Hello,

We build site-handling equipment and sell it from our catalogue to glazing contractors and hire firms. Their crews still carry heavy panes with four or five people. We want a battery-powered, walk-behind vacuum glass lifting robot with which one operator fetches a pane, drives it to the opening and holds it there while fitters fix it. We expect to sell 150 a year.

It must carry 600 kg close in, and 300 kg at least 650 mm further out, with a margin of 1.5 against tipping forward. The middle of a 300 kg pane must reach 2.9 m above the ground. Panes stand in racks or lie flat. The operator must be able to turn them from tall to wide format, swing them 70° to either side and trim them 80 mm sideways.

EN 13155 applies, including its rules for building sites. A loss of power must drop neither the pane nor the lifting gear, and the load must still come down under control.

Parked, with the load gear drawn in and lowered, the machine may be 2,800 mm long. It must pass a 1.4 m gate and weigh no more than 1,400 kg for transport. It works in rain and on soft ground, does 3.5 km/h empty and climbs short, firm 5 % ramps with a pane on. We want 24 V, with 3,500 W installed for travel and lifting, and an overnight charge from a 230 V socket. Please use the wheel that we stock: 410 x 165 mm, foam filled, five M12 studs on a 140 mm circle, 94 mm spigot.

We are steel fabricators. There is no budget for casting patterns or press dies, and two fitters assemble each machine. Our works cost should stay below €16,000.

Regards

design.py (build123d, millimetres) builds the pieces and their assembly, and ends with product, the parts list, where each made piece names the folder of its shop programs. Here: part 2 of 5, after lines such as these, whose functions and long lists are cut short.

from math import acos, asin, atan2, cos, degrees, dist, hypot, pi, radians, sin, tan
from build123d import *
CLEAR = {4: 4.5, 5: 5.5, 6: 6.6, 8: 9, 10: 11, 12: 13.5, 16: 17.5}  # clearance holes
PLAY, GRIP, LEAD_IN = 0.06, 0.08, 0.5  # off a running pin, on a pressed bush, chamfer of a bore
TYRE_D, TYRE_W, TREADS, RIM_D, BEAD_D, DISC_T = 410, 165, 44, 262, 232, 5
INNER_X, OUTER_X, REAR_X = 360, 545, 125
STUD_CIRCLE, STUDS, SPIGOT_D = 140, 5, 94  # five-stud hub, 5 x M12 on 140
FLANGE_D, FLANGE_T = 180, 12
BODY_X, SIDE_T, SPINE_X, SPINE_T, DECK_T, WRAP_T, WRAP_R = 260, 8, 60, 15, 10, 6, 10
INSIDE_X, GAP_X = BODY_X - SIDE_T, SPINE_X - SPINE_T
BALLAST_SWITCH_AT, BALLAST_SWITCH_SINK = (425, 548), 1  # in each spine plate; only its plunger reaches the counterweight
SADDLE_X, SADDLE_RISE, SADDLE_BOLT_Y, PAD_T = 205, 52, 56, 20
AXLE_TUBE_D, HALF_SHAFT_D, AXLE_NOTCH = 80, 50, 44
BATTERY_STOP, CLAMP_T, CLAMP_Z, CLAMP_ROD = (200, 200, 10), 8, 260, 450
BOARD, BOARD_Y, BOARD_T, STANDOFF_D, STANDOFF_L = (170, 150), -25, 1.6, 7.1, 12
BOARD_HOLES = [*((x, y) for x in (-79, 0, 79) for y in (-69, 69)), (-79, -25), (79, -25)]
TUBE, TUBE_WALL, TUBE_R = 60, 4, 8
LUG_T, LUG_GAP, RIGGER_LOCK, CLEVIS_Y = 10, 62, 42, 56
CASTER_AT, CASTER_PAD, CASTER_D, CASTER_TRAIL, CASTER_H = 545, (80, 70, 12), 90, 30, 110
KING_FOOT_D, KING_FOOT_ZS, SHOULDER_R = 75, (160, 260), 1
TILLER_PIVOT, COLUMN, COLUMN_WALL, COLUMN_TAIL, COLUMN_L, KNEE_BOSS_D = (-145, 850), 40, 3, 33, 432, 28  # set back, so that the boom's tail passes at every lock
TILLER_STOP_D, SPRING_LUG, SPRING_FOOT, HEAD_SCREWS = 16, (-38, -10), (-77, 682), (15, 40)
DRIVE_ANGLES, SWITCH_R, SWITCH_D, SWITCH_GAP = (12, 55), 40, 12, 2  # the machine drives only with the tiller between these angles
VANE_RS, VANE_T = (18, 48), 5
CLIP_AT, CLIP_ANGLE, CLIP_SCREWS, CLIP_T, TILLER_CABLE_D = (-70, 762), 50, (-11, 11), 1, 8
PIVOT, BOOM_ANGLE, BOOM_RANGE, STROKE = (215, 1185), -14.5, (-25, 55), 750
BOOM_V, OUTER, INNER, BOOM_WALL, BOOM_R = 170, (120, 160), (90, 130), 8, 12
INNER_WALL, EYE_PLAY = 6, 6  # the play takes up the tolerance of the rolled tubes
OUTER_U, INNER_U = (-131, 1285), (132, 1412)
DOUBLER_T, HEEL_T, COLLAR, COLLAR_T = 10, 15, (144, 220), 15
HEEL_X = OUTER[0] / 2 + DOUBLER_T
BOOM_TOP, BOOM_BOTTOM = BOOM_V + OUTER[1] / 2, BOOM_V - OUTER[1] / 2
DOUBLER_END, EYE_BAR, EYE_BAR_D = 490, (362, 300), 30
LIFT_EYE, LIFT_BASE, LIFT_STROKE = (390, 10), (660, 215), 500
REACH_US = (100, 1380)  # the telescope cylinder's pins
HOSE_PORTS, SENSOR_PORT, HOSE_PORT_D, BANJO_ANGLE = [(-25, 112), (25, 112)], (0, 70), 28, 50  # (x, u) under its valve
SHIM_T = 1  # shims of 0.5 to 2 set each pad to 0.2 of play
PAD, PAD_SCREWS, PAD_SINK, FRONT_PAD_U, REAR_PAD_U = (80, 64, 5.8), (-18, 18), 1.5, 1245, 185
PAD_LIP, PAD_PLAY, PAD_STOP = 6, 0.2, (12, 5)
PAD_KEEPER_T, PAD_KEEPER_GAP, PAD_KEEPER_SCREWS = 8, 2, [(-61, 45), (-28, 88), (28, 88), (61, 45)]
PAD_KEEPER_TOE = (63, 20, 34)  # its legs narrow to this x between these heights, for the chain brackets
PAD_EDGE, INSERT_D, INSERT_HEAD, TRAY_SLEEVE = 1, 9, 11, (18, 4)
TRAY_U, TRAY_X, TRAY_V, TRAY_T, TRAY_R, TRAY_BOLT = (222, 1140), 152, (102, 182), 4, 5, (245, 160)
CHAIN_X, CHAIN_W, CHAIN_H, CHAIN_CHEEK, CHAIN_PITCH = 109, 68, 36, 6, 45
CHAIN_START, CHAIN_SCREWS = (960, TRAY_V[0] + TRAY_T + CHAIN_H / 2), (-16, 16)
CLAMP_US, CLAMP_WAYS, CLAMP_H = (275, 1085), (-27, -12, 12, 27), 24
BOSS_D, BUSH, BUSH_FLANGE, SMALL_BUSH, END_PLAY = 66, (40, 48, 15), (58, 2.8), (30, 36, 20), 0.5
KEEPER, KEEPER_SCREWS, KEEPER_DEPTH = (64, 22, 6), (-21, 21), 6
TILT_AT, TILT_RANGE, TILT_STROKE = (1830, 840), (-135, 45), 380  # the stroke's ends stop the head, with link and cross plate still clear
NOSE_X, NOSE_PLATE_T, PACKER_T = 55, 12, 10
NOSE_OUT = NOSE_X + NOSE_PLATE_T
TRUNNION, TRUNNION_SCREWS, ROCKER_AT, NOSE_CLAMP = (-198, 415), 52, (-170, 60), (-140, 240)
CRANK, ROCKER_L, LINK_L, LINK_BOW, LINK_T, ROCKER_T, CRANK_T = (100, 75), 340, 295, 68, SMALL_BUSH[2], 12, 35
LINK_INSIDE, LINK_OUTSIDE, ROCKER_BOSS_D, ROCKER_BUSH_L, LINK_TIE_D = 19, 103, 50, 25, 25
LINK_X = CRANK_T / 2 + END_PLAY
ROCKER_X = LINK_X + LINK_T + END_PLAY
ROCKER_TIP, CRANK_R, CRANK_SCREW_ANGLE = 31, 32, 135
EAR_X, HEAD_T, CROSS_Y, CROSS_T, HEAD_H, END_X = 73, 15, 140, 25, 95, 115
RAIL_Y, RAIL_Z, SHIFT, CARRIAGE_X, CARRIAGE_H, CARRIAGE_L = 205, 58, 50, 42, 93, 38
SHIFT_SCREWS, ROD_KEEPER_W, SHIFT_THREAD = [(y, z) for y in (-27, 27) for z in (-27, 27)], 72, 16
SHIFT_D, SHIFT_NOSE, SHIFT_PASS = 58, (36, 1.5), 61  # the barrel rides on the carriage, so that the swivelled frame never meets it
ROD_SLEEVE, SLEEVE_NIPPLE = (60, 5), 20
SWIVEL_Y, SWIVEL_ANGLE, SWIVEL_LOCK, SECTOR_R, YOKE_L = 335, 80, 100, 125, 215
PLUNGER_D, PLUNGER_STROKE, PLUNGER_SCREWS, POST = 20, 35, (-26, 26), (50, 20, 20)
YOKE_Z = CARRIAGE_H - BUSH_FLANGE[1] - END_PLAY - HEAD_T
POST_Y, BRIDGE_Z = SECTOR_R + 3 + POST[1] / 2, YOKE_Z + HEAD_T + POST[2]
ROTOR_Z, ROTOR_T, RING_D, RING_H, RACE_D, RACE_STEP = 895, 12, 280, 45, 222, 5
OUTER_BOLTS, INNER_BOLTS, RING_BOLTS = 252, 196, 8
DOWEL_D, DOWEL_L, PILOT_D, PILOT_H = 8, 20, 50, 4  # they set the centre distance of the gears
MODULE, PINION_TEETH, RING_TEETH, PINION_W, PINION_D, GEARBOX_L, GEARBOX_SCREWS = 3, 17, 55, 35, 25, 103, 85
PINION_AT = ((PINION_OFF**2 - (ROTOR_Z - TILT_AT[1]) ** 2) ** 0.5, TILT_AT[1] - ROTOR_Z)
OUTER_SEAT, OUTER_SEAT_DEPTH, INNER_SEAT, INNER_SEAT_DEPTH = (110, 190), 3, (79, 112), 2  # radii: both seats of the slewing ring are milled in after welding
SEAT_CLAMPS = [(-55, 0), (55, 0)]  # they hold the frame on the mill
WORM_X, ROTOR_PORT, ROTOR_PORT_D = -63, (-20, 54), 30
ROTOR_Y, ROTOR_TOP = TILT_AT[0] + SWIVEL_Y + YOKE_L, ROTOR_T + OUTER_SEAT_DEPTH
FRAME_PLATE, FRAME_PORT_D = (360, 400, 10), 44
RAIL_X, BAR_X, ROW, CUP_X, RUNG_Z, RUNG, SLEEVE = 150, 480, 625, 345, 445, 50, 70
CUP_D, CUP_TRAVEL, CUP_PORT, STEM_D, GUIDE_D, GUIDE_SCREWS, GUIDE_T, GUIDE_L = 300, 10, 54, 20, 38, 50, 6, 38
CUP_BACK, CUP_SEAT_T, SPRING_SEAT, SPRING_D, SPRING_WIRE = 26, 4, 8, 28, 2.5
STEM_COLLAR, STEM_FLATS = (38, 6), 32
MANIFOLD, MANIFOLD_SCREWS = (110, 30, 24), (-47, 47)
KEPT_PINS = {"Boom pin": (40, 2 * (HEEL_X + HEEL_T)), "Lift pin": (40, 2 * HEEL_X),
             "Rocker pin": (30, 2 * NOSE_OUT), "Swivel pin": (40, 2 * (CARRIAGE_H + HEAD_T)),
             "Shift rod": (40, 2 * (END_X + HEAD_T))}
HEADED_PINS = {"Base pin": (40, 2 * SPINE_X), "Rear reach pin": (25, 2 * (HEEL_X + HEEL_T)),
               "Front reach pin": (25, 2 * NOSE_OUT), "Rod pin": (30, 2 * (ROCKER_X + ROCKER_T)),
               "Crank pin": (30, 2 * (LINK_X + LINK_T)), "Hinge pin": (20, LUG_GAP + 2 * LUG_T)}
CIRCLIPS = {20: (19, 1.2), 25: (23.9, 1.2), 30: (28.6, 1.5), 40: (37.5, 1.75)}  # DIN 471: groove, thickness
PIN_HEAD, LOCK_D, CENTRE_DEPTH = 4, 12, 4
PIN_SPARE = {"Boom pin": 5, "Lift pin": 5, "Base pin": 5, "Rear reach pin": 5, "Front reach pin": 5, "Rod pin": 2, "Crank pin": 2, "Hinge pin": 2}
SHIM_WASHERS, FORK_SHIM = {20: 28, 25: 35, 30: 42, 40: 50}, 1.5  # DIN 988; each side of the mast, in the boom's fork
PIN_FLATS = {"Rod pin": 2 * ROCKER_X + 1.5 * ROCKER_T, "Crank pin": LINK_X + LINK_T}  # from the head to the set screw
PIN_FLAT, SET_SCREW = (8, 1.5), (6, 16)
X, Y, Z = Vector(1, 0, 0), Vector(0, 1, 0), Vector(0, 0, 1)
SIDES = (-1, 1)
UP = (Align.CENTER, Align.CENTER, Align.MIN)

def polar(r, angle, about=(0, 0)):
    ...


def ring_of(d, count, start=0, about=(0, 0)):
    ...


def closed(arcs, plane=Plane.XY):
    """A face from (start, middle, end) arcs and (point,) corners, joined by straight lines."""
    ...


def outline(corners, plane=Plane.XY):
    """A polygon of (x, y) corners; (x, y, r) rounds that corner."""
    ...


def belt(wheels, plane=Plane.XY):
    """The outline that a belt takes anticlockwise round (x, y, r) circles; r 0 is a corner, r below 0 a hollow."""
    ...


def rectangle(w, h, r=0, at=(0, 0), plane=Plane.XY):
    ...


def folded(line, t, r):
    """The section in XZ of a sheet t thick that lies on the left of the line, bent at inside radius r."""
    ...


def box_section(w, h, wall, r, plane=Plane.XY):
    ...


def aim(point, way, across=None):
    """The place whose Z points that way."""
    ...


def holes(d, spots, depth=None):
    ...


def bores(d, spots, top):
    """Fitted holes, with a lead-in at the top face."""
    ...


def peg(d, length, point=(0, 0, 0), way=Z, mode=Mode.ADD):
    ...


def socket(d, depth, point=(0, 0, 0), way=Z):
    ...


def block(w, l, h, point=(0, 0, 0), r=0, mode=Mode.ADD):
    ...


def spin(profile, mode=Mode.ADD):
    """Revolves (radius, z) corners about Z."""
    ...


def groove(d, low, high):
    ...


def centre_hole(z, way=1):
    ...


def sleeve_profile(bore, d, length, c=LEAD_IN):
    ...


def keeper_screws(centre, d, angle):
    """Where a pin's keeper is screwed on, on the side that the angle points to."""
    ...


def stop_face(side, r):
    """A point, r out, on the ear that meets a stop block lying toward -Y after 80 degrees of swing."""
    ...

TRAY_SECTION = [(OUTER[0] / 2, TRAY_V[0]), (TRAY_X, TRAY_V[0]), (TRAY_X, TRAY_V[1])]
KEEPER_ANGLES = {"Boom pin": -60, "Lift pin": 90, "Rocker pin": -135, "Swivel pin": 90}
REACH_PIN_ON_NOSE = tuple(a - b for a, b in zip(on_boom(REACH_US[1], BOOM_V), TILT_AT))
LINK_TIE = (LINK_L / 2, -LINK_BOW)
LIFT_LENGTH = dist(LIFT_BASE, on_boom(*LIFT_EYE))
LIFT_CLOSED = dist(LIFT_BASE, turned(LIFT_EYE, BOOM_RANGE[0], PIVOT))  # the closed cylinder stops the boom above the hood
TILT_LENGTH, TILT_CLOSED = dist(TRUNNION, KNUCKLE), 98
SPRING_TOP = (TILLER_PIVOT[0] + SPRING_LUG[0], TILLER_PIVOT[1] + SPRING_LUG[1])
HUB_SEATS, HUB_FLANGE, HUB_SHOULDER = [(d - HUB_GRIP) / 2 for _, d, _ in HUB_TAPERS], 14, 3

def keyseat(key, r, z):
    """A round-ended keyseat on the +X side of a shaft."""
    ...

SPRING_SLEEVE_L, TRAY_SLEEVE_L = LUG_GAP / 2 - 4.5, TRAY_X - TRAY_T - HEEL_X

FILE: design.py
def make_eye_bar():
    with BuildPart() as p:
        Cylinder(EYE_BAR_D / 2, 2 * HEEL_X, align=UP)
    return p.part


def make_collar():
    """Welded on the tube's end face, so that it fits whatever the tube's tolerance; the front pads' lips lie in its notches."""
    bore = [size - 2 * BOOM_WALL for size in OUTER]
    with BuildPart() as p:
        extrude(rectangle(*COLLAR, 15), COLLAR_T, dir=Z)
        block(bore[0] + 2, bore[1] + 2, COLLAR_T, r=5, mode=Mode.SUBTRACT)
        block(bore[0] + 2 * PAD_LIP, PAD[1] + 1, COLLAR_T, r=1, mode=Mode.SUBTRACT)
        block(PAD[1] + 1, bore[1] + 2 * PAD_LIP, COLLAR_T, r=1, mode=Mode.SUBTRACT)
        holes(8, [(x, s * y) for s in SIDES for x, y in PAD_KEEPER_SCREWS])
    return p.part


def make_tray(side=1):
    with BuildPart() as p:
        extrude(folded(TRAY_SECTION, TRAY_T, TRAY_R).moved(Pos(0, TRAY_U[0], 0)), TRAY_U[1] - TRAY_U[0], dir=Y)
        block(2 * HEEL_X, 2 * (DOUBLER_END + 2), BOOM_TOP, mode=Mode.SUBTRACT)
        holes(CLEAR[6], [(CHAIN_X + x, CHAIN_START[0] - CHAIN_PITCH / 2, TRAY_V[0]) for x in CHAIN_SCREWS])
        holes(CLEAR[6], [(CHAIN_X, u, TRAY_V[0]) for u in CLAMP_US])
        holes(CLEAR[8], [aim((0, *TRAY_BOLT), X)])
        if side < 0:
            mirror(about=Plane.YZ, mode=Mode.REPLACE)
    return p.part


def make_tray_sleeve():
    with BuildPart() as p:
        Cylinder(TRAY_SLEEVE[0] / 2, TRAY_SLEEVE_L, align=UP)
        holes(TRAY_SLEEVE[0] - 2 * TRAY_SLEEVE[1], [(0, 0)])
    return p.part


def make_front_pad():
    """Its lip is shut in between the tube's end face and a keeper."""
    lip = COLLAR_T - PAD_PLAY
    with BuildPart() as p:
        block(PAD[0] + lip, PAD[1], PAD_LIP + PAD[2], (lip / 2, 0, -PAD_LIP), 5)
        block(*PAD[:2], PAD_LIP, (0, 0, -PAD_LIP), mode=Mode.SUBTRACT)
        chamfer(p.edges().group_by(Axis.Z)[-1], PAD_EDGE)
        with Locations(*[(u, 0, PAD[2]) for u in PAD_SCREWS]):
            CounterSinkHole(INSERT_D / 2, INSERT_HEAD / 2 + PAD_SINK, counter_sink_angle=90)
    return p.part


def make_rear_pad():
    with BuildPart() as p:
        extrude(rectangle(*PAD[:2], 5), PAD[2], dir=Z)
        chamfer(p.edges().group_by(Axis.Z)[-1], PAD_EDGE)
        with Locations(*[(u, 0, PAD[2]) for u in PAD_SCREWS]):
            CounterSinkHole(CLEAR[6] / 2, 13.44 / 2 + PAD_SINK, counter_sink_angle=90)
    return p.part


def make_pad_keeper():
    """One half of the frame that is screwed on the collar, round the inner tube."""
    x, y = (size / 2 + PAD_KEEPER_GAP for size in INNER)
    toe, low, high = PAD_KEEPER_TOE
    half = [(x, y, BOOM_R), (x, END_PLAY), (toe, END_PLAY), (toe, low, 10), (COLLAR[0] / 2, high, 10), (COLLAR[0] / 2, y, 10), (x, COLLAR[1] / 2, 10)]
    with BuildPart() as p:
        extrude(outline(half + [(-a, b, *r) for a, b, *r in half[::-1]]), PAD_KEEPER_T, dir=Z)
        with Locations(*[(*spot, PAD_KEEPER_T) for spot in PAD_KEEPER_SCREWS]):
            CounterSinkHole(CLEAR[8] / 2, SUNK_HEADS[8][0] / 2, counter_sink_angle=90)
    return p.part


def make_pad_stop():
    """Welded on the inner tube at each end of a rear pad."""
    with BuildPart() as p:
        Box(PAD_STOP[0], PAD[1], PAD_STOP[1], align=UP)
    return p.part


def make_pad_shim():
    with BuildPart() as p:
        extrude(rectangle(*PAD[:2], 5), SHIM_T, dir=Z)
        holes(CLEAR[6], [(u, 0) for u in PAD_SCREWS])
    return p.part


def boss_profile(length):
    """A pivot tube, bored after welding, with a flanged bush at each end and a grease chamber between them."""
    return sleeve_profile(BUSH[1], BOSS_D, length)


MAST_BOSS_X, TILT_BOSS_X = HEEL_X - FORK_SHIM - BUSH_FLANGE[1] - END_PLAY, EAR_X - BUSH_FLANGE[1] - END_PLAY
MAST_BOSS, TILT_BOSS, SWIVEL_BOSS = [boss_profile(2 * half) for half in (MAST_BOSS_X, TILT_BOSS_X, YOKE_Z + HEAD_T)]
ROCKER_BOSS = sleeve_profile(SMALL_BUSH[1], ROCKER_BOSS_D, 2 * NOSE_X - 1)
BUSH_R = (BUSH[0] + GRIP) / 2  # a bush closes by its grip as it is pressed in
FLANGED_BUSH = [(BUSH_R + 0.5, -BUSH[2]), (BUSH[1] / 2 - 0.5, -BUSH[2]), ((BUSH[1] + GRIP) / 2, 1.5 - BUSH[2]), ((BUSH[1] + GRIP) / 2, 0), (BUSH_FLANGE[0] / 2, 0),
                (BUSH_FLANGE[0] / 2, BUSH_FLANGE[1]), (BUSH_R + 0.5, BUSH_FLANGE[1]), (BUSH_R, BUSH_FLANGE[1] - 0.5), (BUSH_R, 0.5 - BUSH[2])]
PLAIN_BUSH, ROCKER_BUSH = [sleeve_profile(SMALL_BUSH[0] + GRIP, SMALL_BUSH[1] + GRIP, length) for length in (SMALL_BUSH[2], ROCKER_BUSH_L)]


def make_mast_boss():
    with BuildPart() as p:
        spin(MAST_BOSS)
    return p.part


def make_tilt_boss():
    with BuildPart() as p:
        spin(TILT_BOSS)
    return p.part


def make_swivel_boss():
    with BuildPart() as p:
        spin(SWIVEL_BOSS)
    return p.part


def make_rocker_boss():
    with BuildPart() as p:
        spin(ROCKER_BOSS)
    return p.part


def make_flanged_bush():
    with BuildPart() as p:
        spin(FLANGED_BUSH)
    return p.part


def make_plain_bush(profile=PLAIN_BUSH):
    with BuildPart() as p:
        spin(profile)
    return p.part


# ---------------------------------------------------------------- pins: z = 0 is the face under the head or keeper

NIPPLE_DEPTH, GREASE_D, KEEPER_END = 10, 7, KEEPER[2] + 8


def pin_size(name):
    """A pin's diameter, and its length between its retainers."""
    d, width = {**KEPT_PINS, **HEADED_PINS}[name]
    return d, width + PIN_SPARE.get(name, 0)


def kept_profile(name):
    d, width = pin_size(name)
    r = (d - PLAY) / 2
    return [(0, -width - 3), (r - 1, -width - 3), (r, -width), (r, KEEPER_END - 1), (r - 1, KEEPER_END), (0, KEEPER_END)]


def grease_holes(top, depths):
    """A tapped mouth for the nipple, a drilled way down the axis, and a cross hole at each depth."""
    end = top - depths[-1] - 4
    spin([(0, top), (4, top), (4, top - NIPPLE_DEPTH), (GREASE_D / 2, top - NIPPLE_DEPTH), (GREASE_D / 2, end), (0, end - GREASE_D * 0.18)], Mode.SUBTRACT)
    for depth in depths:
        socket(4, 30, (0, 0, top - depth), -X)


# Into the chamber between a boss's two bushes, or into each bush and eye
GREASE_DEPTH = {**dict.fromkeys(("Boom pin", "Lift pin", "Rocker pin", "Swivel pin", "Tilt pin"), (70,)),
                "Rod pin": (26, 54, 78), "Crank pin": (16, 68), "Trunnion pin": (34,)}


def make_kept_pin(name):
    """A pin with a slot for its keeper plate."""
    with BuildPart() as p:
        spin(profile := kept_profile(name))
        centre_hole(profile[0][1])
        block(20, 50, KEEPER[2] + 0.4, (KEPT_PINS[name][0] / 2 - KEEPER_DEPTH + 10 - 0.1, 0, -0.2), mode=Mode.SUBTRACT)
        if name in GREASE_DEPTH:
            grease_holes(KEEPER_END, GREASE_DEPTH[name])
    return p.part


def clip_groove(name):
    d, width = pin_size(name)
    return CIRCLIPS[d][0], -width - 0.55 - CIRCLIPS[d][1], -width - 0.4


def headed_profile(name):
    d, width = pin_size(name)
    r = (d - PLAY) / 2
    return [(0, -width - 6), (r - 0.7, -width - 6), (r, -width - 4.5), (r, 0), (d / 2 + 4, 0), (d / 2 + 4, PIN_HEAD - 1), (d / 2 + 3, PIN_HEAD), (0, PIN_HEAD)]


def make_headed_pin(name):
    """A pin with a head and a circlip groove."""
    with BuildPart() as p:
        spin(profile := headed_profile(name))
        centre_hole(profile[0][1])
        groove(*clip_groove(name))
        if name in PIN_FLATS:  # a set screw stops it, so that it turns only in its greased bushes
            block(10, 30, PIN_FLAT[0], (HEADED_PINS[name][0] / 2 - PIN_FLAT[1] + 5, 0, -PIN_FLATS[name] - PIN_FLAT[0] / 2), mode=Mode.SUBTRACT)
            grease_holes(PIN_HEAD, GREASE_DEPTH[name])
    return p.part


TILT_HEAD, TILT_SCREW, TILT_SHANK = (80, 10), 30, 2 * (EAR_X + HEAD_T) + 3
TILT_PIN = [(0, -TILT_SHANK), (19, -TILT_SHANK), (20 - PLAY / 2, 3 - TILT_SHANK), (20 - PLAY / 2, 0), (TILT_HEAD[0] / 2, 0),
            (TILT_HEAD[0] / 2, TILT_HEAD[1] - 2), (TILT_HEAD[0] / 2 - 2, TILT_HEAD[1]), (0, TILT_HEAD[1])]


def make_tilt_pin():
    with BuildPart() as p:
        spin(TILT_PIN)
        centre_hole(-TILT_SHANK)
        holes(CLEAR[8], [(TILT_SCREW, 0)])
        grease_holes(TILT_HEAD[1], GREASE_DEPTH["Tilt pin"])
    return p.part


TRUNNION_L, TRUNNION_T = NOSE_PLATE_T + 24, 10
TRUNNION_PIN = [(0, -TRUNNION_L), (14, -TRUNNION_L), (15 - PLAY / 2, 2 - TRUNNION_L), (15 - PLAY / 2, 0), (35, 0), (35, TRUNNION_T - 1), (34, TRUNNION_T), (0, TRUNNION_T)]


def make_trunnion_pin():
    with BuildPart() as p:
        spin(TRUNNION_PIN)
        holes(CLEAR[8], ring_of(TRUNNION_SCREWS, 4, 45))
        grease_holes(TRUNNION_T, GREASE_DEPTH["Trunnion pin"])
    return p.part


LOCK_L = LUG_GAP + 2 * LUG_T + 4
LOCK_PIN = [(0, -LOCK_L), (4.5, -LOCK_L), (LOCK_D / 2 - 0.1, 3 - LOCK_L), (LOCK_D / 2 - 0.1, 0), (9, 0), (9, 6), (12, 9), (12, 13), (11, 14), (0, 14)]


def make_lock_pin():
    with BuildPart() as p:
        spin(LOCK_PIN)
        centre_hole(-LOCK_L)
    return p.part


def make_keeper():
    with BuildPart() as p:
        extrude(rectangle(KEEPER[1], KEEPER[0], 3), KEEPER[2], dir=Z)
        holes(CLEAR[8], [(0, y) for y in KEEPER_SCREWS])
    return p.part


def make_rod_keeper():
    with BuildPart() as p:
        extrude(rectangle(ROD_KEEPER_W, 2 * (RAIL_Z - 20 + KEEPER_DEPTH), 5), KEEPER[2], dir=Z)
        holes(CLEAR[8], SHIFT_SCREWS)
    return p.part


# ---------------------------------------------------------------- nose, linkage and head: (y, z) from the tilt pin


def make_nose_cheek():
    with BuildPart() as p:
        extrude(belt([(0, 0, 58), (68, 105, -60), (-45, 160, 35), (-60, 350, -55), (*TRUNNION, 52), (-305, 100, 10), (-230, 20, 30),
                      (-170, -62, -45), (-30, -42, 54)]), NOSE_PLATE_T, dir=Z)  # the lower edge clears the hood with the boom right down
        holes(BOSS_D + 0.4, [(0, 0)])
        holes(25, [REACH_PIN_ON_NOSE])
        holes(8, ring_of(TRUNNION_SCREWS, 4, 45, TRUNNION) + keeper_screws(ROCKER_AT, 30, KEEPER_ANGLES["Rocker pin"]))
        holes(6, [NOSE_CLAMP])
        bores(30, [TRUNNION, ROCKER_AT], NOSE_PLATE_T)
    return p.part


PACKER = (90, 100)


def make_packer():
    with BuildPart() as p:
        extrude(rectangle(*PACKER, 5, (INNER_U[1] - PACKER[0] / 2 - 5, BOOM_V)), PACKER_T, dir=Z)
        holes(25, [(REACH_US[1], BOOM_V)])
    return p.part


BRACKET_T = 5


def make_chain_bracket():
    inside, outside = NOSE_OUT - CHAIN_X, CHAIN_W / 2 + 4
    with BuildPart() as p:
        extrude(outline([(inside + 9, -35, 4), (outside, -35, 4), (outside, 40, 10), (inside + 15, 72, 10), (inside, 72), (inside, 42), (inside + 9, 36)]), BRACKET_T, dir=Z)
        holes(CLEAR[6], [(x, -CHAIN_PITCH / 2) for x in CHAIN_SCREWS])
    return p.part


def make_rocker_arm():
    with BuildPart() as p:
        extrude(belt([(0, 0, 38), (ROCKER_L, 0, ROCKER_TIP)]), ROCKER_T, dir=Z)
        holes(ROCKER_BOSS_D + 0.4, [(0, 0)])
        bores(30, [(ROCKER_L, 0)], ROCKER_T)
        socket(SET_SCREW[0], ROCKER_TIP + 1, (ROCKER_L, 0, ROCKER_T / 2), X)
    return p.part


def make_link_plate():
    """Bowed, so that it wraps round the tilt pin when the head curls under."""
    with BuildPart() as p:
        extrude(belt([(0, 0, 30), (LINK_L / 2, 130 - LINK_OUTSIDE, 130), (LINK_L, 0, 30), (LINK_L / 2, 190 - LINK_INSIDE, -190)]), LINK_T, dir=Z)
        holes(LINK_TIE_D + 0.4, [LINK_TIE])
        bores(SMALL_BUSH[1], [(0, 0), (LINK_L, 0)], LINK_T)
    return p.part


def make_link_tie():
    with BuildPart() as p:
        Cylinder(LINK_TIE_D / 2, 2 * (LINK_X + LINK_T), align=UP)
    return p.part


def make_head_ear():
    with BuildPart() as p:
        extrude(outline([(CROSS_Y, -HEAD_H), (CROSS_Y, 112, 8), (-62, 112, 25), (-128, 35, 30), (-70, -HEAD_H, HEAD_H)]), HEAD_T, dir=Z)  # the round heel swings clear of the hood
        holes(44, [CRANK])  # the way in for the crank pin and its grease gun
        holes(8, [(0, -TILT_SCREW)])
        bores(40, [(0, 0)], HEAD_T)
    return p.part


def make_cross_plate():
    half = [(END_X + HEAD_T, -HEAD_H), (END_X + HEAD_T, HEAD_H), (ROCKER_X + 4, HEAD_H), (ROCKER_X + 4, 55, 8)]
    with BuildPart() as p:
        extrude(outline(half + [(-x, y, *r) for x, y, *r in half[::-1]]), CROSS_T, dir=Z)
    return p.part


def make_crank_lug():
    with BuildPart() as p:
        extrude(belt([(*CRANK, CRANK_R), (CROSS_Y - 30, -45, 0), (CROSS_Y, -45, 0), (CROSS_Y, 52, 0)]), CRANK_T, dir=Z)
        bores(30, [CRANK], CRANK_T)
        socket(SET_SCREW[0], CRANK_R + 1, (*CRANK, CRANK_T / 2), (*polar(1, CRANK_SCREW_ANGLE), 0))
    return p.part


def make_end_plate(barrel=False):
    """The left one holds the shift cylinder's rod; its barrel passes through the right one."""
    with BuildPart() as p:
        extrude(outline([(CROSS_Y + CROSS_T, -HEAD_H), (RAIL_Y + CARRIAGE_L, -HEAD_H, 30), (RAIL_Y + CARRIAGE_L, HEAD_H, 30), (CROSS_Y + CROSS_T, HEAD_H)]), HEAD_T, dir=Z)
        holes(SHIFT_PASS if barrel else SHIFT_THREAD, [(RAIL_Y, 0)])
        if not barrel:
            holes(8, [(RAIL_Y + y, z) for y, z in SHIFT_SCREWS])
        bores(40, [(RAIL_Y, s * RAIL_Z) for s in SIDES], HEAD_T)
    return p.part


def make_carriage_cheek():
    with BuildPart() as p:
        extrude(outline([(RAIL_Y - CARRIAGE_L, -CARRIAGE_H, 20), (RAIL_Y + CARRIAGE_L, -CARRIAGE_H), (RAIL_Y + CARRIAGE_L, CARRIAGE_H), (RAIL_Y - CARRIAGE_L, CARRIAGE_H, 20)]), HEAD_T, dir=Z)
        holes(SHIFT_NOSE[0], [(RAIL_Y, 0)])
        bores(BUSH[1], [(RAIL_Y, s * RAIL_Z) for s in SIDES], HEAD_T)
    return p.part


def make_rod_sleeve():
    """The grease chamber between a shift rod's two bushes."""
    with BuildPart() as p:
        Cylinder(ROD_SLEEVE[0] / 2, 2 * CARRIAGE_X, align=UP)
        holes(ROD_SLEEVE[0] - 2 * ROD_SLEEVE[1], [(0, 0)])
        socket(8, ROD_SLEEVE[0], (0, 0, SLEEVE_NIPPLE), X)
    return p.part


LUG_ROOT = [(s * (CARRIAGE_X + HEAD_T), y) for s, ys in zip(SIDES, ((-85, RAIL_Y - SWIVEL_Y - 4), (RAIL_Y - SWIVEL_Y - 4, -85))) for y in ys]


def make_carriage_lug():
    with BuildPart() as p:
        extrude(belt([(0, 0, 48), *[(*corner, 0) for corner in LUG_ROOT]]), HEAD_T, dir=Z)
        bores(40, [(0, 0)], HEAD_T)
    return p.part


def make_index_lug():
    """The carriage's upper lug, with a hole for each of the swivel's five settings."""
    rim = [polar(SECTOR_R, 90 + k * (SWIVEL_ANGLE + 15)) for k in (-1, 0, 1)]
    with BuildPart() as p:
        extrude(closed([rim, *[[corner] for corner in LUG_ROOT]]), HEAD_T, dir=Z)
        holes(PLUNGER_D + 0.2, [polar(SWIVEL_LOCK, 90 + k * SWIVEL_ANGLE / 2) for k in range(-2, 3)])
        holes(8, keeper_screws((0, 0), 40, KEEPER_ANGLES["Swivel pin"]))
        bores(40, [(0, 0)], HEAD_T)
    return p.part


def make_upper_yoke():
    with BuildPart() as p:
        extrude(belt([(0, 0, 48), (105, YOKE_L, 0), (-105, YOKE_L, 0)]), HEAD_T, dir=Z)
        holes(BOSS_D + 0.4, [(0, 0)])
        bores(PLUNGER_D, [(0, SWIVEL_LOCK)], HEAD_T)
    return p.part


def make_lock_post():
    with BuildPart() as p:
        Box(*POST, align=UP)
    return p.part


def make_lock_bridge():
    """Reaches over the index lug, so that the plunger's bolt is held above and below it."""
    back, front = SWIVEL_LOCK + PLUNGER_SCREWS[0] - 10, POST_Y + POST[1] / 2 + 6
    with BuildPart() as p:
        extrude(rectangle(POST[0], front - back, 5, (0, (back + front) / 2)), HEAD_T, dir=Z)
        holes(6, [(0, SWIVEL_LOCK + y) for y in PLUNGER_SCREWS])
        bores(PLUNGER_D, [(0, SWIVEL_LOCK)], HEAD_T)
    return p.part


def make_lower_yoke():
    with BuildPart() as p:
        extrude(outline([stop_face(1, 40), stop_face(1, 72), (100, YOKE_L), (5, YOKE_L), (5, YOKE_L - GEARBOX_L - 8, 20), (-62, YOKE_L - GEARBOX_L - 20, 20), stop_face(-1, 72), stop_face(-1, 40)]), HEAD_T, dir=Z)
        Cylinder(48, HEAD_T, align=UP)
        holes(BOSS_D + 0.4, [(0, 0)])
    return p.part


def ring_seat(radii, z, depth):
    spin([(radii[0], z), (radii[1], z), (radii[1], z + depth), (radii[0], z + depth)], Mode.SUBTRACT)


def make_rotator_plate():
    """Seen from the front; its Z points forward and its Y down."""
    low = YOKE_Z + HEAD_T + ROTOR_Z - TILT_AT[1] + 10
    pinion = (PINION_AT[0], -PINION_AT[1])
    with BuildPart() as p:
        extrude(belt([(0, 0, RING_D / 2), (100, low - 12, 12), (0, low - 12, 12)]), ROTOR_TOP, dir=Z)
        ring_seat(OUTER_SEAT, ROTOR_T, OUTER_SEAT_DEPTH)
        bores(PILOT_D, [pinion], ROTOR_TOP)
        holes(DOWEL_D, ring_of(OUTER_BOLTS, 2))
        holes(ROTOR_PORT_D, [(ROTOR_PORT[0], -ROTOR_PORT[1])])
        holes(10, ring_of(OUTER_BOLTS, RING_BOLTS, 22.5))
        with Locations(*[(*spot, ROTOR_TOP) for spot in ring_of(GEARBOX_SCREWS, 4, 45, pinion)]):
            CounterSinkHole(CLEAR[8] / 2, 17.92 / 2, counter_sink_angle=90)
    return p.part


def gear_outline(teeth, root, tip, thickness):
    """Involute teeth of 20 degrees, one of them on +X; thickness is taken at the pitch circle."""
    pitch = MODULE * teeth / 2
    base = pitch * cos(radians(20))

    def half(r):
        angle = acos(base / max(r, base))
        return degrees(thickness / 2 / pitch + tan(radians(20)) - radians(20) - tan(angle) + angle)

    start, arcs = max(root, base), []
    flank = (start, (2 * start + tip) / 3, tip)
    for k in range(teeth):
        at = 360 * k / teeth
        foot = [[polar(root, at + s * half(root))] for s in SIDES] if root < base else [None, None]
        arcs += [foot[0], [polar(r, at - half(r)) for r in flank], [polar(r, at + half(r)) for r in flank[::-1]], foot[1]]
    return closed([arc for arc in arcs if arc])


BACKLASH, PINION_Z, PINION_KEY, PINION_KEY_Z = 0.25, ROTOR_T + RACE_STEP + 1, (8, 50, 4), -40
PINION_TIP = MODULE * (PINION_TEETH / 2 + 1)
PINION_TAIL = 1 - GEARBOX_L
PINION_SHAFT = [(0, PINION_TAIL), (PINION_D / 2 - 1, PINION_TAIL), (PINION_D / 2 - 0.01, PINION_TAIL + 1), (PINION_D / 2 - 0.01, 0), (16, 0), (16, PINION_Z),
                (PINION_TIP, PINION_Z), (PINION_TIP, PINION_Z + PINION_W), (0, PINION_Z + PINION_W)]


def make_pinion_shaft():
    with BuildPart() as p:
        spin(PINION_SHAFT[:6] + [(0, PINION_Z)])
        teeth = gear_outline(PINION_TEETH, PINION_TIP - 2.25 * MODULE, PINION_TIP, pi * MODULE / 2 - BACKLASH)
        extrude(teeth.moved(Pos(0, 0, PINION_Z)), PINION_W, dir=Z)
        keyseat(PINION_KEY, PINION_D / 2, PINION_KEY_Z)
        spin([(0, PINION_TAIL), (5, PINION_TAIL), (5, PINION_TAIL + 22), (4.25, PINION_TAIL + 22), (4.25, PINION_TAIL + 28), (0, PINION_TAIL + 29.5)], Mode.SUBTRACT)
    return p.part


# ---------------------------------------------------------------- cup frame: Z points forward, Y down


def make_frame_plate():
    """The slewing ring lies in the seat on top."""
    with BuildPart() as p:
        extrude(rectangle(*FRAME_PLATE[:2], 3), FRAME_PLATE[2] + INNER_SEAT_DEPTH, dir=Z)
        ring_seat(INNER_SEAT, FRAME_PLATE[2], INNER_SEAT_DEPTH)
        holes(CLEAR[6], SEAT_CLAMPS)
        holes(FRAME_PORT_D, [(0, 0)])
        holes(CLEAR[10], ring_of(INNER_BOLTS, RING_BOLTS, 22.5))
        holes(DOWEL_D, ring_of(INNER_BOLTS, 2))
    return p.part

def frame_tube(size, wall, start, end):
    extrude(box_section(size, size, wall, 2 * wall, Plane.YZ.offset(start)), end - start)


def cup_seat(x):
    holes(GUIDE_D, [(x, 0, TUBE / 2)], TUBE_WALL + 1)
    holes(6, [(*spot, TUBE / 2) for spot in ring_of(GUIDE_SCREWS, 4, 45, (x, 0))], TUBE_WALL + 1)


RAIL_END, RUNG_END, RUNG_WALL, VENT_D = ROW - TUBE / 2 - TUBE_WALL, RAIL_X - TUBE / 2, 3, 6
RAIL_VENT = RAIL_END - 40


def make_frame_rail():
    with BuildPart() as p:
        frame_tube(TUBE, RUNG_WALL, -RAIL_END, RAIL_END)
        holes(VENT_D, [(RAIL_VENT, 0, TUBE / 2)], RUNG_WALL + 1)
    return p.part


def make_frame_rung():
    with BuildPart() as p:
        frame_tube(RUNG, RUNG_WALL, -RUNG_END, RUNG_END)
        holes(VENT_D, [(0, 0, RUNG / 2)], RUNG_WALL + 1)
        holes(5, [aim((x, RUNG / 2, 0), Y) for x in MANIFOLD_SCREWS], RUNG_WALL + 1)
    return p.part


def make_bar_sleeve():
    with BuildPart() as p:
        frame_tube(SLEEVE, TUBE_WALL, -SLEEVE / 2, SLEEVE / 2)
    return p.part


def make_end_bar():
    with BuildPart() as p:
        frame_tube(TUBE, TUBE_WALL, -BAR_X, BAR_X)
        for side in SIDES:
            cup_seat(side * CUP_X)
    return p.part


def make_middle_arm():
    with BuildPart() as p:
        frame_tube(TUBE, TUBE_WALL, RAIL_X + TUBE / 2, BAR_X)
        cup_seat(CUP_X)
    return p.part


def make_cup_seat():
    """Doubles the tube's wall for the guide's screws."""
    with BuildPart() as p:
        extrude(rectangle(TUBE + 4, TUBE - 4, 5), CUP_SEAT_T, dir=Z)
        holes(GUIDE_D + 0.4, [(0, 0)])
        holes(6, ring_of(GUIDE_SCREWS, 4, 45))
    return p.part


GUIDE_TOP = CUP_SEAT_T + GUIDE_T
STEM_GUIDE = [(STEM_D / 2 + 0.5, -GUIDE_L), (GUIDE_D / 2 - 1.1, -GUIDE_L), (GUIDE_D / 2 - 0.1, 1 - GUIDE_L), (GUIDE_D / 2 - 0.1, CUP_SEAT_T), (31, CUP_SEAT_T), (31, GUIDE_TOP - 0.5), (30.5, GUIDE_TOP),
              (SPRING_D / 2 + 1, GUIDE_TOP), (SPRING_D / 2 + 1, -SPRING_SEAT), (STEM_D / 2, -SPRING_SEAT), (STEM_D / 2, 0.5 - GUIDE_L)]
STEM_R, STEM_COLLAR_Z, STEM_TOP, STEM_RELIEF = (STEM_D - PLAY) / 2, CUP_BACK - STEM_COLLAR[1], CUP_BACK + 20, (17.7, CUP_BACK, CUP_BACK + 3.5)
CUP_STEM = [(0, -GUIDE_L), (STEM_R - 0.5, -GUIDE_L), (STEM_R, 0.5 - GUIDE_L), (STEM_R, STEM_COLLAR_Z - 1), (STEM_R + 1, STEM_COLLAR_Z), (STEM_COLLAR[0] / 2, STEM_COLLAR_Z),
            (STEM_COLLAR[0] / 2, CUP_BACK), (STEM_D / 2, CUP_BACK), (STEM_D / 2, STEM_TOP - 1.5), (STEM_D / 2 - 1.5, STEM_TOP), (0, STEM_TOP)]
STEM_TAP, STEM_DRILL, STEM_WASHER = 16, (6.8, 22), (9, 28, 3)


def make_stem_guide():
    with BuildPart() as p:
        spin(STEM_GUIDE)
        holes(CLEAR[6], ring_of(GUIDE_SCREWS, 4, 45))
    return p.part


def make_cup_stem():
    """The cup is screwed down on its collar, which has flats for the spanner."""
    r, depth = STEM_DRILL[0] / 2, STEM_DRILL[1]
    with BuildPart() as p:
        spin(CUP_STEM)
        groove(*STEM_RELIEF)
        for side in SIDES:
            block(STEM_COLLAR[0], 10, STEM_COLLAR[1], (0, side * (STEM_FLATS / 2 + 5), STEM_COLLAR_Z), mode=Mode.SUBTRACT)
        spin([(x, z - GUIDE_L) for x, z in ((0, 0), (4, 0), (4, STEM_TAP), (r, STEM_TAP), (r, depth - 0.36 * r), (0, depth))], Mode.SUBTRACT)
    return p.part


def make_cup_spring():
    with BuildPart() as p:
        Cylinder(SPRING_D / 2, STEM_COLLAR_Z + SPRING_SEAT, align=UP)
        holes(SPRING_D - 2 * SPRING_WIRE, [(0, 0)])
    return p.part


def make_driver_board():
    with BuildPart() as p:
        extrude(rectangle(*BOARD), BOARD_T, dir=Z)
        holes(4.3, BOARD_HOLES)
    return p.part


# ---------------------------------------------------------------- bought: fasteners

CAP_HEADS = {4: (7, 3), 5: (8.5, 4), 6: (10, 5), 8: (13, 6), 10: (16, 8)}  # ISO 4762: head, key
BUTTON_HEADS = {4: (7.6, 2.2, 2.5), 5: (9.5, 2.75, 3), 6: (10.5, 3.3, 4), 8: (14, 4.4, 5)}  # ISO 7380: head, height, key
HEX_HEADS = {8: (13, 5.3), 10: (16, 6.4), 12: (18, 7.5), 16: (24, 10)}  # ISO 4017: across flats, height
SUNK_HEADS = {6: (13.44, 4), 8: (17.92, 5)}  # ISO 10642: head, key


def hexagon(flats, height, z=0, mode=Mode.ADD):
    extrude(outline(ring_of(flats / cos(pi / 6), 6), Plane.XY.offset(z)), height, dir=Z, mode=mode)


def make_cap_screw(d, length):
    with BuildPart() as p:
        spin([(0, -length), (d / 2, -length), (d / 2, 0), (CAP_HEADS[d][0] / 2, 0), (CAP_HEADS[d][0] / 2, d), (0, d)])
        hexagon(CAP_HEADS[d][1], d / 2, d / 2, Mode.SUBTRACT)
    return p.part


def make_button_screw(d, length):
    head, height, key = BUTTON_HEADS[d]
    with BuildPart() as p:
        spin([(0, -length), (d / 2, -length), (d / 2, 0), (head / 2, 0), (head / 2, height * 0.2), (head * 0.4, height * 0.7), (key * 0.65, height), (0, height)])
        hexagon(key, height * 0.6, height * 0.4, Mode.SUBTRACT)
    return p.part


def make_sunk_screw(d, length):
    head, key = SUNK_HEADS[d]
    with BuildPart() as p:
        spin([(0, -length), (d / 2, -length), (d / 2, (d - head) / 2), (head / 2, 0), (0, 0)])
        hexagon(key, d * 0.4, -d * 0.4, Mode.SUBTRACT)
    return p.part


def make_set_screw():
    d, length = SET_SCREW
    with BuildPart() as p:
        spin([(0, -length), (d * 0.4, -length), (d / 2, d / 10 - length), (d / 2, 0), (0, 0)])
        hexagon(d / 2, d, -d, Mode.SUBTRACT)
    return p.part


def make_dowel():
    r, c = DOWEL_D / 2, DOWEL_D / 10
    with BuildPart() as p:
        spin([(0, 0), (r - c, 0), (r, c), (r, DOWEL_L - c), (r - c, DOWEL_L), (0, DOWEL_L)])
    return p.part


def make_bolt(d, length):
    with BuildPart() as p:
        hexagon(*HEX_HEADS[d])
        peg(d, length, way=-Z)
    return p.part


def make_nut(d, flats, height):
    with BuildPart() as p:
        hexagon(flats, height)
        spin([(0, 0), (flats / 2, 0), (flats * 0.6, flats * 0.08), (flats * 0.6, height - flats * 0.08), (flats / 2, height), (0, height)], Mode.INTERSECT)
        holes(d, [(0, 0)])
    return p.part


def make_ring(bore, d, height):
    """A washer, a bearing ring, a seal or a standoff."""
    with BuildPart() as p:
        Cylinder(d / 2, height, align=UP)
        holes(bore, [(0, 0)])
    return p.part


def make_shim_pack(name):
    d = HEADED_PINS[name][0]
    return make_ring(d, SHIM_WASHERS[d], PIN_SPARE[name])


def make_insert():
    r, top = (INSERT_D + GRIP) / 2, PAD[2] - PAD_SINK
    with BuildPart() as p:
        spin([(2.5, 0), (r, 0), (r, top + r - INSERT_HEAD / 2), (INSERT_HEAD / 2, top), (2.5, top)])
    return p.part


def make_threaded_rod():
    with BuildPart() as p:
        Cylinder(4, CLAMP_ROD, align=UP)
    return p.part


def make_circlip(d):
    seat, t = CIRCLIPS[d]
    with BuildPart() as p:
        Cylinder(d * 0.6 + 1, t, align=UP)
        holes(seat, [(0, 0)])
        block(d, 3, t, (d / 2, 0, 0), mode=Mode.SUBTRACT)
    return p.part


def make_locknut(thread, d, height):  # GUK, pitch 1.5
    with BuildPart() as p:
        Cylinder(d / 2, height, align=UP)
        with PolarLocations(d / 2, 4):
            Box(5, 6, 3 * height, mode=Mode.SUBTRACT)
        holes(thread, [(0, 0)])
    return p.part


def make_key(key, height):  # DIN 6885 A
    with BuildPart() as p:
        with BuildSketch(Plane.YZ):
            SlotOverall(key[1], key[0], rotation=90)
        extrude(amount=height)
    return p.part


def make_nipple():  # DIN 71412, M8 x 1
    with BuildPart() as p:
        hexagon(9, 3)
        spin([(0, -5.5), (4, -5.5), (4, 0), (2.4, 3), (2.4, 5.5), (3.25, 7), (2, 9.5), (0, 9.5)])
    return p.part


# ---------------------------------------------------------------- bought: wheels and running gear


def make_tyre():
    r, w = TYRE_D / 2, TYRE_W / 2
    half = [(BEAD_D / 2, 69), (RIM_D / 2 + 3, 69), (158, w + 2.5, 40), (r - 24, w - 2), (r - 11, w - 10), (r - 3, 50), (r, 20), (r, 1.5), (r - 4, 1.5)]
    zigzag = [(-84, 0), (-50, 0), (-28, 8), (0, -4), (28, 8), (50, 0), (84, 0)]
    with BuildPart() as tread:
        extrude(outline([(y - 2.4, z) for z, y in zigzag] + [(y + 2.4, z) for z, y in zigzag[::-1]], Plane.YZ.offset(r - 22)), 30, dir=X)
        extrude(outline([(0, -72), (r - 22, -76), (r - 8, -50), (r - 8, 50), (r - 22, 76), (0, 72)], Plane.XZ), 20, both=True, mode=Mode.SUBTRACT)
    with BuildPart() as p:
        spin(half + [(a, -z, *rest) for a, z, *rest in half[::-1]])
        with PolarLocations(0, TREADS):
            add(tread.part, mode=Mode.SUBTRACT)
    return p.part


def make_rim():
    seat = BEAD_D / 2
    half = [(102, 30), (seat, 44), (seat, 69), (RIM_D / 2, 69), (RIM_D / 2, 76, 2), (RIM_D / 2 - 5, 76, 2), (RIM_D / 2 - 7, 72), (seat - 3, 72, 5),
            (seat - 3, 46, 5), (99, 32, 5), (99, 10), (92, DISC_T / 2), (SPIGOT_D / 2, DISC_T / 2)]
    with BuildPart() as p:
        spin(half + [(r, -z, *rest) for r, z, *rest in half[::-1]])
        peg(9, 22, (*polar(108, 180 / STUDS), 38), (*polar(-0.4, 180 / STUDS), 1))  # valve stem
        holes(CLEAR[12], ring_of(STUD_CIRCLE, STUDS))
    return p.part


def make_hub_cap():
    r = HUB_SEATS[1] + GRIP / 2
    with BuildPart() as p:
        spin([(r, -9), (r, 0), (31, 0), (31, 16, 5), (19, 16), (17, 13), (8, 13), (7, 17), (0, 17), (0, 11.8), (r - 1.2, 11.8), (r - 1.2, -9)])
    return p.part


def make_taper_cone(bore, d, width):  # with its rollers
    a, b, c = bore / 2, d / 2, SHOULDER_R + 0.2
    with BuildPart() as p:
        spin([(a, c), (a + c, 0), (a + 6.5, 0), (a + 6.5, 1.5), (b - 2.5, 2.5), (b - 2.5, 4.5), (b - 6.5, width - 1), (a + 4.5, width - 1), (a + 4.5, width), (a, width)])
    return p.part


def make_taper_cup(d, width):
    b = d / 2
    with BuildPart() as p:
        spin([(b - 2.48, 4.5), (b, 4.5), (b, width), (b - 6.48 - 4 / (width - 5.5), width)])
    return p.part


MOTOR_AT, CASE_X, MOTOR_END, AXLE_TUBE_X = polar(124, 150), (-150, -60), 112, 330
DRUM_FACE, STUD_L = INNER_X - DISC_T / 2, 32


def make_transaxle():
    with BuildPart() as p:
        extrude(belt([(0, 0, 105), (*MOTOR_AT, 80)], Plane.YZ.offset(CASE_X[0])), CASE_X[1] - CASE_X[0], dir=X)
        extrude(belt([(0, 0, 114), (*MOTOR_AT, 81)], Plane.YZ.offset(sum(CASE_X) / 2 - 8)), 16, dir=X)
        peg(AXLE_TUBE_D, 2 * AXLE_TUBE_X, (-AXLE_TUBE_X, 0, 0), X)
        peg(92, 30, (CASE_X[1], 0, 0), X)
        for side in SIDES:
            block(60, 150, 12, (side * SADDLE_X, 0, SADDLE_RISE - 12), 6)
            block(50, 50, SADDLE_RISE - 12, (side * SADDLE_X, 0, 0))
            holes(CLEAR[12], [(side * SADDLE_X, s * SADDLE_BOLT_Y) for s in SIDES])
            socket(HALF_SHAFT_D + 12, 6, (side * AXLE_TUBE_X, 0, 0), -side * X)
        holes(HALF_SHAFT_D + 0.1, [aim((0, 0, 0), X)])
    return p.part


def make_traction_motor():
    with BuildPart() as p:
        peg(150, MOTOR_END - CASE_X[1], (CASE_X[1], *MOTOR_AT), X)
        for x in (40, 80):
            peg(8, 92, (x, *MOTOR_AT), -Y + Z)
    return p.part


def make_traction_brake():
    with BuildPart() as p:
        peg(120, 38, (MOTOR_END, *MOTOR_AT), X)
    return p.part


def make_half_shaft():
    with BuildPart() as p:
        spin([(0, 2), (HALF_SHAFT_D / 2, 2), (HALF_SHAFT_D / 2, AXLE_TUBE_X + 0.2, 5), (38, AXLE_TUBE_X + 0.2), (42, DRUM_FACE - 16), (FLANGE_D / 2, DRUM_FACE - 14), (FLANGE_D / 2, DRUM_FACE),
              (SPIGOT_D / 2 - 0.1, DRUM_FACE), (SPIGOT_D / 2 - 0.1, DRUM_FACE + 9), (0, DRUM_FACE + 9)])
        for spot in ring_of(STUD_CIRCLE, STUDS):
            peg(12, STUD_L, (*spot, DRUM_FACE))
    return p.part


CASTER_AXLE, CASTER_STEM = (CASTER_TRAIL, CASTER_D / 2 - CASTER_H), 11


def make_caster_stem():
    with BuildPart() as p:
        spin([(0, -11), (10, -11), (10, -6), (30, -6), (30, 0), (6, 0), (6, CASTER_STEM), (0, CASTER_STEM)])
    return p.part


def make_caster_fork():
    with BuildPart() as p:
        extrude(belt([(-26, -17, 0), (*CASTER_AXLE, 12), (40, -13, 0), (-26, -13, 0)], Plane.XZ), 24, both=True)
        block(200, 40, 100, (0, 0, -117), mode=Mode.SUBTRACT)
        spin([(10.1, -13), (28, -13), (28, -6.05), (10.1, -6.05)])
        peg(12, 58, (CASTER_AXLE[0], -29, CASTER_AXLE[1]), Y)
    return p.part


def make_caster_wheel():
    half = [(6.05, 19.7), (14, 19.7), (14, 12), (30, 12), (32, 17), (CASTER_D / 2, 17, 8)]
    with BuildPart() as p:
        spin(half + [(r, -z, *rest) for r, z, *rest in half[::-1]])
    return p.part


# ---------------------------------------------------------------- bought: tiller head, Z up from the column's top

THROTTLE_AXIS, HEAD_SPIGOT = (-12, 192), COLUMN - 2 * COLUMN_WALL - 0.4
HEAD_ROWS = [(62, 62, 0, 0), (84, 72, -4, 28), (96, 80, -12, 150), (96, 76, -14, 218)]  # width, depth, lean, height


def head_loft(rows, r, mode=Mode.ADD):
    loft([rectangle(w, d, r, (0, y), Plane.XY.offset(z)) for w, d, y, z in rows], ruled=True, mode=mode)


def make_tiller_head():
    with BuildPart() as grip:
        with BuildLine(Plane.XZ.offset(6)) as path:
            FilletPolyline((20, 152), (174, 162), (160, 62), (20, 12), radius=42)
        with BuildSketch(Plane(path.line @ 0, z_dir=path.line % 0)):
            Circle(17)
        sweep(path=path.line)
        extrude(outline([(20, 14), (135, 58), (44, 128), (20, 128)], Plane.XZ.offset(6)), 13, both=True)
    with BuildPart() as p:
        head_loft(HEAD_ROWS, 14)
        add(grip.part)
        add(grip.part.mirror(Plane.YZ))
        block(HEAD_SPIGOT, HEAD_SPIGOT, 55, (0, 0, -55), 3.5)
        for side in SIDES:
            socket(76, 26, (side * 48, *THROTTLE_AXIS), side * X)
        holes(10.2, [aim((0, *THROTTLE_AXIS), X)])
        holes(8, [aim((HEAD_SPIGOT / 2, 0, -z), X) for z in HEAD_SCREWS], 16)
    return p.part


def make_head_cover():
    with BuildPart() as p:
        head_loft([(58, 24, -32, 1), (74, 26, -41, 30), (84, 28, -54, 150), (84, 28, -54, 168)], 8)
        head_loft(HEAD_ROWS, 14, Mode.SUBTRACT)
    return p.part


def make_head_band():
    with BuildPart() as p:
        block(86, 24, 28, (0, -52, 173), 8)
        head_loft(HEAD_ROWS, 14, Mode.SUBTRACT)
    return p.part


def make_belly_button():
    top = HEAD_ROWS[-1][3]
    with BuildPart() as p:
        loft([rectangle(w, d, r, (0, y), Plane.XY.offset(top + z)) for w, d, r, y, z in ((96, 92, 20, -18, 0), (96, 90, 22, -17, 14), (84, 70, 24, -13, 32), (50, 36, 15, -10, 41))])
    return p.part


HEAD_KEY_AT = (-34, 125)


def make_head_key():
    """The drive's key in its lock, with the spare on its ring."""
    y, z = HEAD_KEY_AT
    with BuildPart() as p:
        peg(16, 14, (40, y, z), X)
        extrude(belt([(52, z, 4), (74, z, 11)], Plane.XZ.offset(-y)), 1.5, both=True)
        with Locations(aim((92, y, z - 8), Y)):
            Torus(13, 1)
        extrude(belt([(97, z - 28, 10), (100, z - 68, 3)], Plane.XZ.offset(-y)), 1.5, both=True)
        head_loft(HEAD_ROWS, 14, Mode.SUBTRACT)
    return p.part


def make_throttle():
    """Both butterfly wheels on their shaft, which lies along Z."""
    with BuildPart() as p:
        spin([(0, 0), (5, 0), (5, 48.3), (36, 48.3), (36, 70, 9), (0, 70)])
        extrude(belt([(0, 0, 12), (30, 14, 7)], Plane.XY.offset(70)), 34, dir=Z)
        fillet(p.edges().group_by(Axis.Z)[-1], 6)
        mirror(about=Plane.XY)
    return p.part


SWITCH_X, SWITCH_L = COLUMN / 2 + VANE_T + SWITCH_GAP, 32


def make_tiller_switch():
    """Z points out from its sensing face; its lock nut bears on the cheek."""
    with BuildPart() as p:
        peg(SWITCH_D, SWITCH_L)
        hexagon(17, 4, LUG_GAP / 2 + LUG_T - SWITCH_X)
    return p.part


def make_ballast_switch():
    """The counterweight presses its plunger in; its lock nut bears on the inside of the spine plate."""
    with BuildPart() as p:
        peg(SWITCH_D, SWITCH_L)
        peg(6, BALLAST_SWITCH_SINK, way=-Z)
        hexagon(17, 4, SPINE_T - BALLAST_SWITCH_SINK)
    return p.part


def make_cable_clip():
    r = TILLER_CABLE_D / 2
    with BuildPart() as p:
        block(32, 10, CLIP_T, r=2)
        extrude(belt([(r + CLIP_T, 0, 0), (0, r, r + CLIP_T), (-r - CLIP_T, 0, 0)], Plane.XZ), 5, both=True)
        extrude(belt([(r, -1, 0), (0, r, r), (-r, -1, 0)], Plane.XZ), 5, both=True, mode=Mode.SUBTRACT)
        holes(CLEAR[4], [(x, 0) for x in CLIP_SCREWS])
    return p.part


# ---------------------------------------------------------------- bought: cylinders, Z along the rod


def cylinder_tube(d, bore, rod, ends, room):
    spin([(0, ends[0]), (d / 2, ends[0]), (d / 2, ends[1]), (rod / 2 + 0.05, ends[1]), (rod / 2 + 0.05, room[1]), (bore / 2, room[1]), (bore / 2, room[0]), (0, room[0])])


def piston_rod(bore, rod, piston, end):
    spin([(0, piston[0]), (bore / 2 - 0.05, piston[0]), (bore / 2 - 0.05, piston[1]), (rod / 2, piston[1]), (rod / 2, end), (0, end)])


def eye(d, width, bore, z):
    peg(d, width, (-width / 2, 0, z), X)
    holes(bore, [aim((0, 0, z), X)])


def port(point, way, length=18):
    """A G1/4 adapter for a hose."""
    peg(19, length, point, way)


LIFT_ROOM = (85, 85 + 60 + LIFT_STROKE)
LIFT_PORTS, LIFT_PLUG, LIFT_PULL = [(x, -88, 320) for x in (-16, 16)], (0, -118, 272), (-22, -58, 354)


def make_lift_barrel():
    with BuildPart() as p:
        cylinder_tube(95, 80, 45, (60, LIFT_ROOM[1] + 70), LIFT_ROOM)
        block(60, 50, 62, r=8)
        eye(66, 2 * GAP_X - 2, 40, 0)
        block(64, 30, 90, (0, -58, 250), 3)  # counterbalance valve
        peg(14, 15, LIFT_PULL, -Z)  # pull valve with an orifice, for lowering by hand
        peg(6, 500, (-50, 0, 62))  # the base eye's grease pipe, with its nipple above the hood
        peg(9, 14, (-46, 0, 562), -X)
        peg(22, 46, LIFT_PLUG, Y)  # pressure sensor, with the plug of both sensors
        for x, y, z in LIFT_PORTS:
            port((x, y + 18, z), -Y)
    return p.part


def make_lift_rod():
    start = LIFT_ROOM[0] + LIFT_LENGTH - LIFT_CLOSED
    with BuildPart() as p:
        piston_rod(80, 45, (start, start + 60), LIFT_LENGTH - 22)
        eye(66, OUTER[0] - 2, 40, LIFT_LENGTH)
    return p.part


REACH_ROOM, REACH_LENGTH = (45, 45 + 45 + STROKE), REACH_US[1] - REACH_US[0]
REACH_FLOOR = BOOM_WALL + 4 - OUTER[1] / 2
*REACH_PORTS, REACH_PLUG = [(-x, REACH_FLOOR, u - REACH_US[0]) for x, u in (*HOSE_PORTS, SENSOR_PORT)]


def make_reach_barrel():
    with BuildPart() as p:
        cylinder_tube(70, 60, 40, (28, REACH_ROOM[1] + 45), REACH_ROOM)
        block(78, 35 - REACH_FLOOR, 73, (0, (35 + REACH_FLOOR) / 2, -45), 5)  # holding and relief valves, stroke sensor
        eye(50, OUTER[0] - 2 * BOOM_WALL - EYE_PLAY, 25, 0)
        for spot in REACH_PORTS:  # G1/4
            socket(13.16, 13, spot, Y)
    return p.part


def make_reach_rod():
    with BuildPart() as p:
        piston_rod(60, 40, (REACH_ROOM[0], REACH_ROOM[0] + 45), REACH_LENGTH - 15)
        eye(54, INNER[0] - 2 * INNER_WALL - EYE_PLAY, 25, REACH_LENGTH)
    return p.part


TILT_ROOM, TILT_TAIL = (-42 - 36 - TILT_STROKE, -42), -487
TILT_PORTS, TILT_PLUG = [(0, 68, -115), (0, 68, -440)], (60, 0, -150)


def make_tilt_barrel():
    """Hung by its head on two trunnion pins."""
    with BuildPart() as p:
        cylinder_tube(92, 80, 40, (TILT_TAIL, 42), TILT_ROOM)
        with Locations((0, 0, 0)):
            Box(2 * NOSE_X - 1, 94, 72)
        spin([(46, -400), (48, -397), (48, TILT_TAIL + 4), (46, TILT_TAIL)])  # double holding valve
        socket(40.1, 90, (0, 0, -45))
        for side in SIDES:
            socket(30, 26, (side * NOSE_X, 0, 0), -side * X)
        for x, y, z in TILT_PORTS:
            port((x, y - 24, z), Y, 24)
        peg(14, 16, TILT_PLUG, -X)  # stroke sensor
    return p.part


def make_tilt_rod():
    start = TILT_ROOM[0] + TILT_LENGTH - TILT_CLOSED
    with BuildPart() as p:
        piston_rod(80, 40, (start, start + 36), TILT_LENGTH - 36)
        peg(CRANK_T - 1, 18, (0, 0, TILT_LENGTH - 36))
        eye(60, CRANK_T, 30, TILT_LENGTH)
    return p.part


SHIFT_ROOM, SHIFT_SHOULDER = (5, 5 + 24 + 2 * SHIFT), -END_X - CARRIAGE_X - HEAD_T
SHIFT_PORTS = [(-45, y, SHIFT_ROOM[1] + 10) for y in (-11, 11)]


def make_shift_barrel():
    """Screwed into the carriage by its nose; its shoulder clears the bushes' flanges."""
    nose, r, cap = SHIFT_NOSE[0] / 2, SHIFT_D / 2, SHIFT_ROOM[1] + 20
    with BuildPart() as p:
        spin([(12.55, -HEAD_T), (nose, -HEAD_T), (nose, 0), (r - 2, 0), (r - 2, 5), (r, 7), (r, cap), (0, cap), (0, SHIFT_ROOM[1]), (25, SHIFT_ROOM[1]), (25, SHIFT_ROOM[0]), (12.55, SHIFT_ROOM[0])])
        for x, y, z in SHIFT_PORTS:
            port((x + 30, y, z), -X, 30)
    return p.part


def make_shift_piston():
    start = SHIFT_ROOM[0] + SHIFT
    with BuildPart() as p:
        spin([(0, SHIFT_SHOULDER), (12.5, SHIFT_SHOULDER), (12.5, start), (24.95, start), (24.95, start + 24), (0, start + 24)])
        peg(SHIFT_THREAD, HEAD_T, (0, 0, SHIFT_SHOULDER), -Z)
    return p.part


def make_plunger_body():
    top = 16 + PLUNGER_STROKE
    with BuildPart() as p:
        block(36, 68, 8, r=6)
        holes(PLUNGER_D, [(0, 0)])
        holes(CLEAR[6], [(0, y) for y in PLUNGER_SCREWS])
        spin([(13, 8), (17, 8), (17, top + 10), (5.05, top + 10), (5.05, top), (13, top)])
    return p.part


def make_plunger_bolt():
    r, tip, knob = PLUNGER_D / 2 - 0.05, YOKE_Z - BRIDGE_Z - HEAD_T, 27 + PLUNGER_STROKE
    with BuildPart() as p:
        spin([(0, tip), (r - 1, tip), (r, tip + 2), (r, 8), (12.95, 8), (12.95, 16), (5, 16), (5, knob), (9, knob), (17, knob + 9), (17, knob + 18, 4), (0, knob + 18)])
    return p.part


GAS_LENGTH = dist(SPRING_FOOT, SPRING_TOP)


def make_gas_barrel():
    with BuildPart() as p:
        cylinder_tube(18, 15, 8, (14, 118), (40, 108))
        block(8, 12, 15)
        eye(16, 8, 8.1, 0)
    return p.part


def make_gas_rod():
    with BuildPart() as p:
        piston_rod(15, 8, (94, 102), GAS_LENGTH - 14)
        block(8, 10, 10, (0, 0, GAS_LENGTH - 15))
        eye(15, 8, 8.1, GAS_LENGTH)
    return p.part


# ---------------------------------------------------------------- bought: rotator and cups

RACE_BALL_Z, MESH_ANGLE = ROTOR_T + RING_H / 2, degrees(atan2(-PINION_AT[1], PINION_AT[0]))


def raceway(r):
    return [(r, RACE_BALL_Z - 7), (r + 7, RACE_BALL_Z), (r, RACE_BALL_Z + 7)]


def make_outer_race():
    top = ROTOR_T + RING_H - RACE_STEP
    with BuildPart() as p:
        spin([(RACE_D / 2, ROTOR_T), (RING_D / 2, ROTOR_T), (RING_D / 2, top), (RACE_D / 2, top), *raceway(RACE_D / 2)[::-1]])
        with Locations(*[(*spot, top) for spot in ring_of(OUTER_BOLTS, RING_BOLTS, 22.5)]):
            CounterBoreHole(CLEAR[10] / 2, 8.75, 11)
        holes(DOWEL_D + 0.02, [(*spot, ROTOR_T) for spot in ring_of(OUTER_BOLTS, 2)], 12)
    return p.part
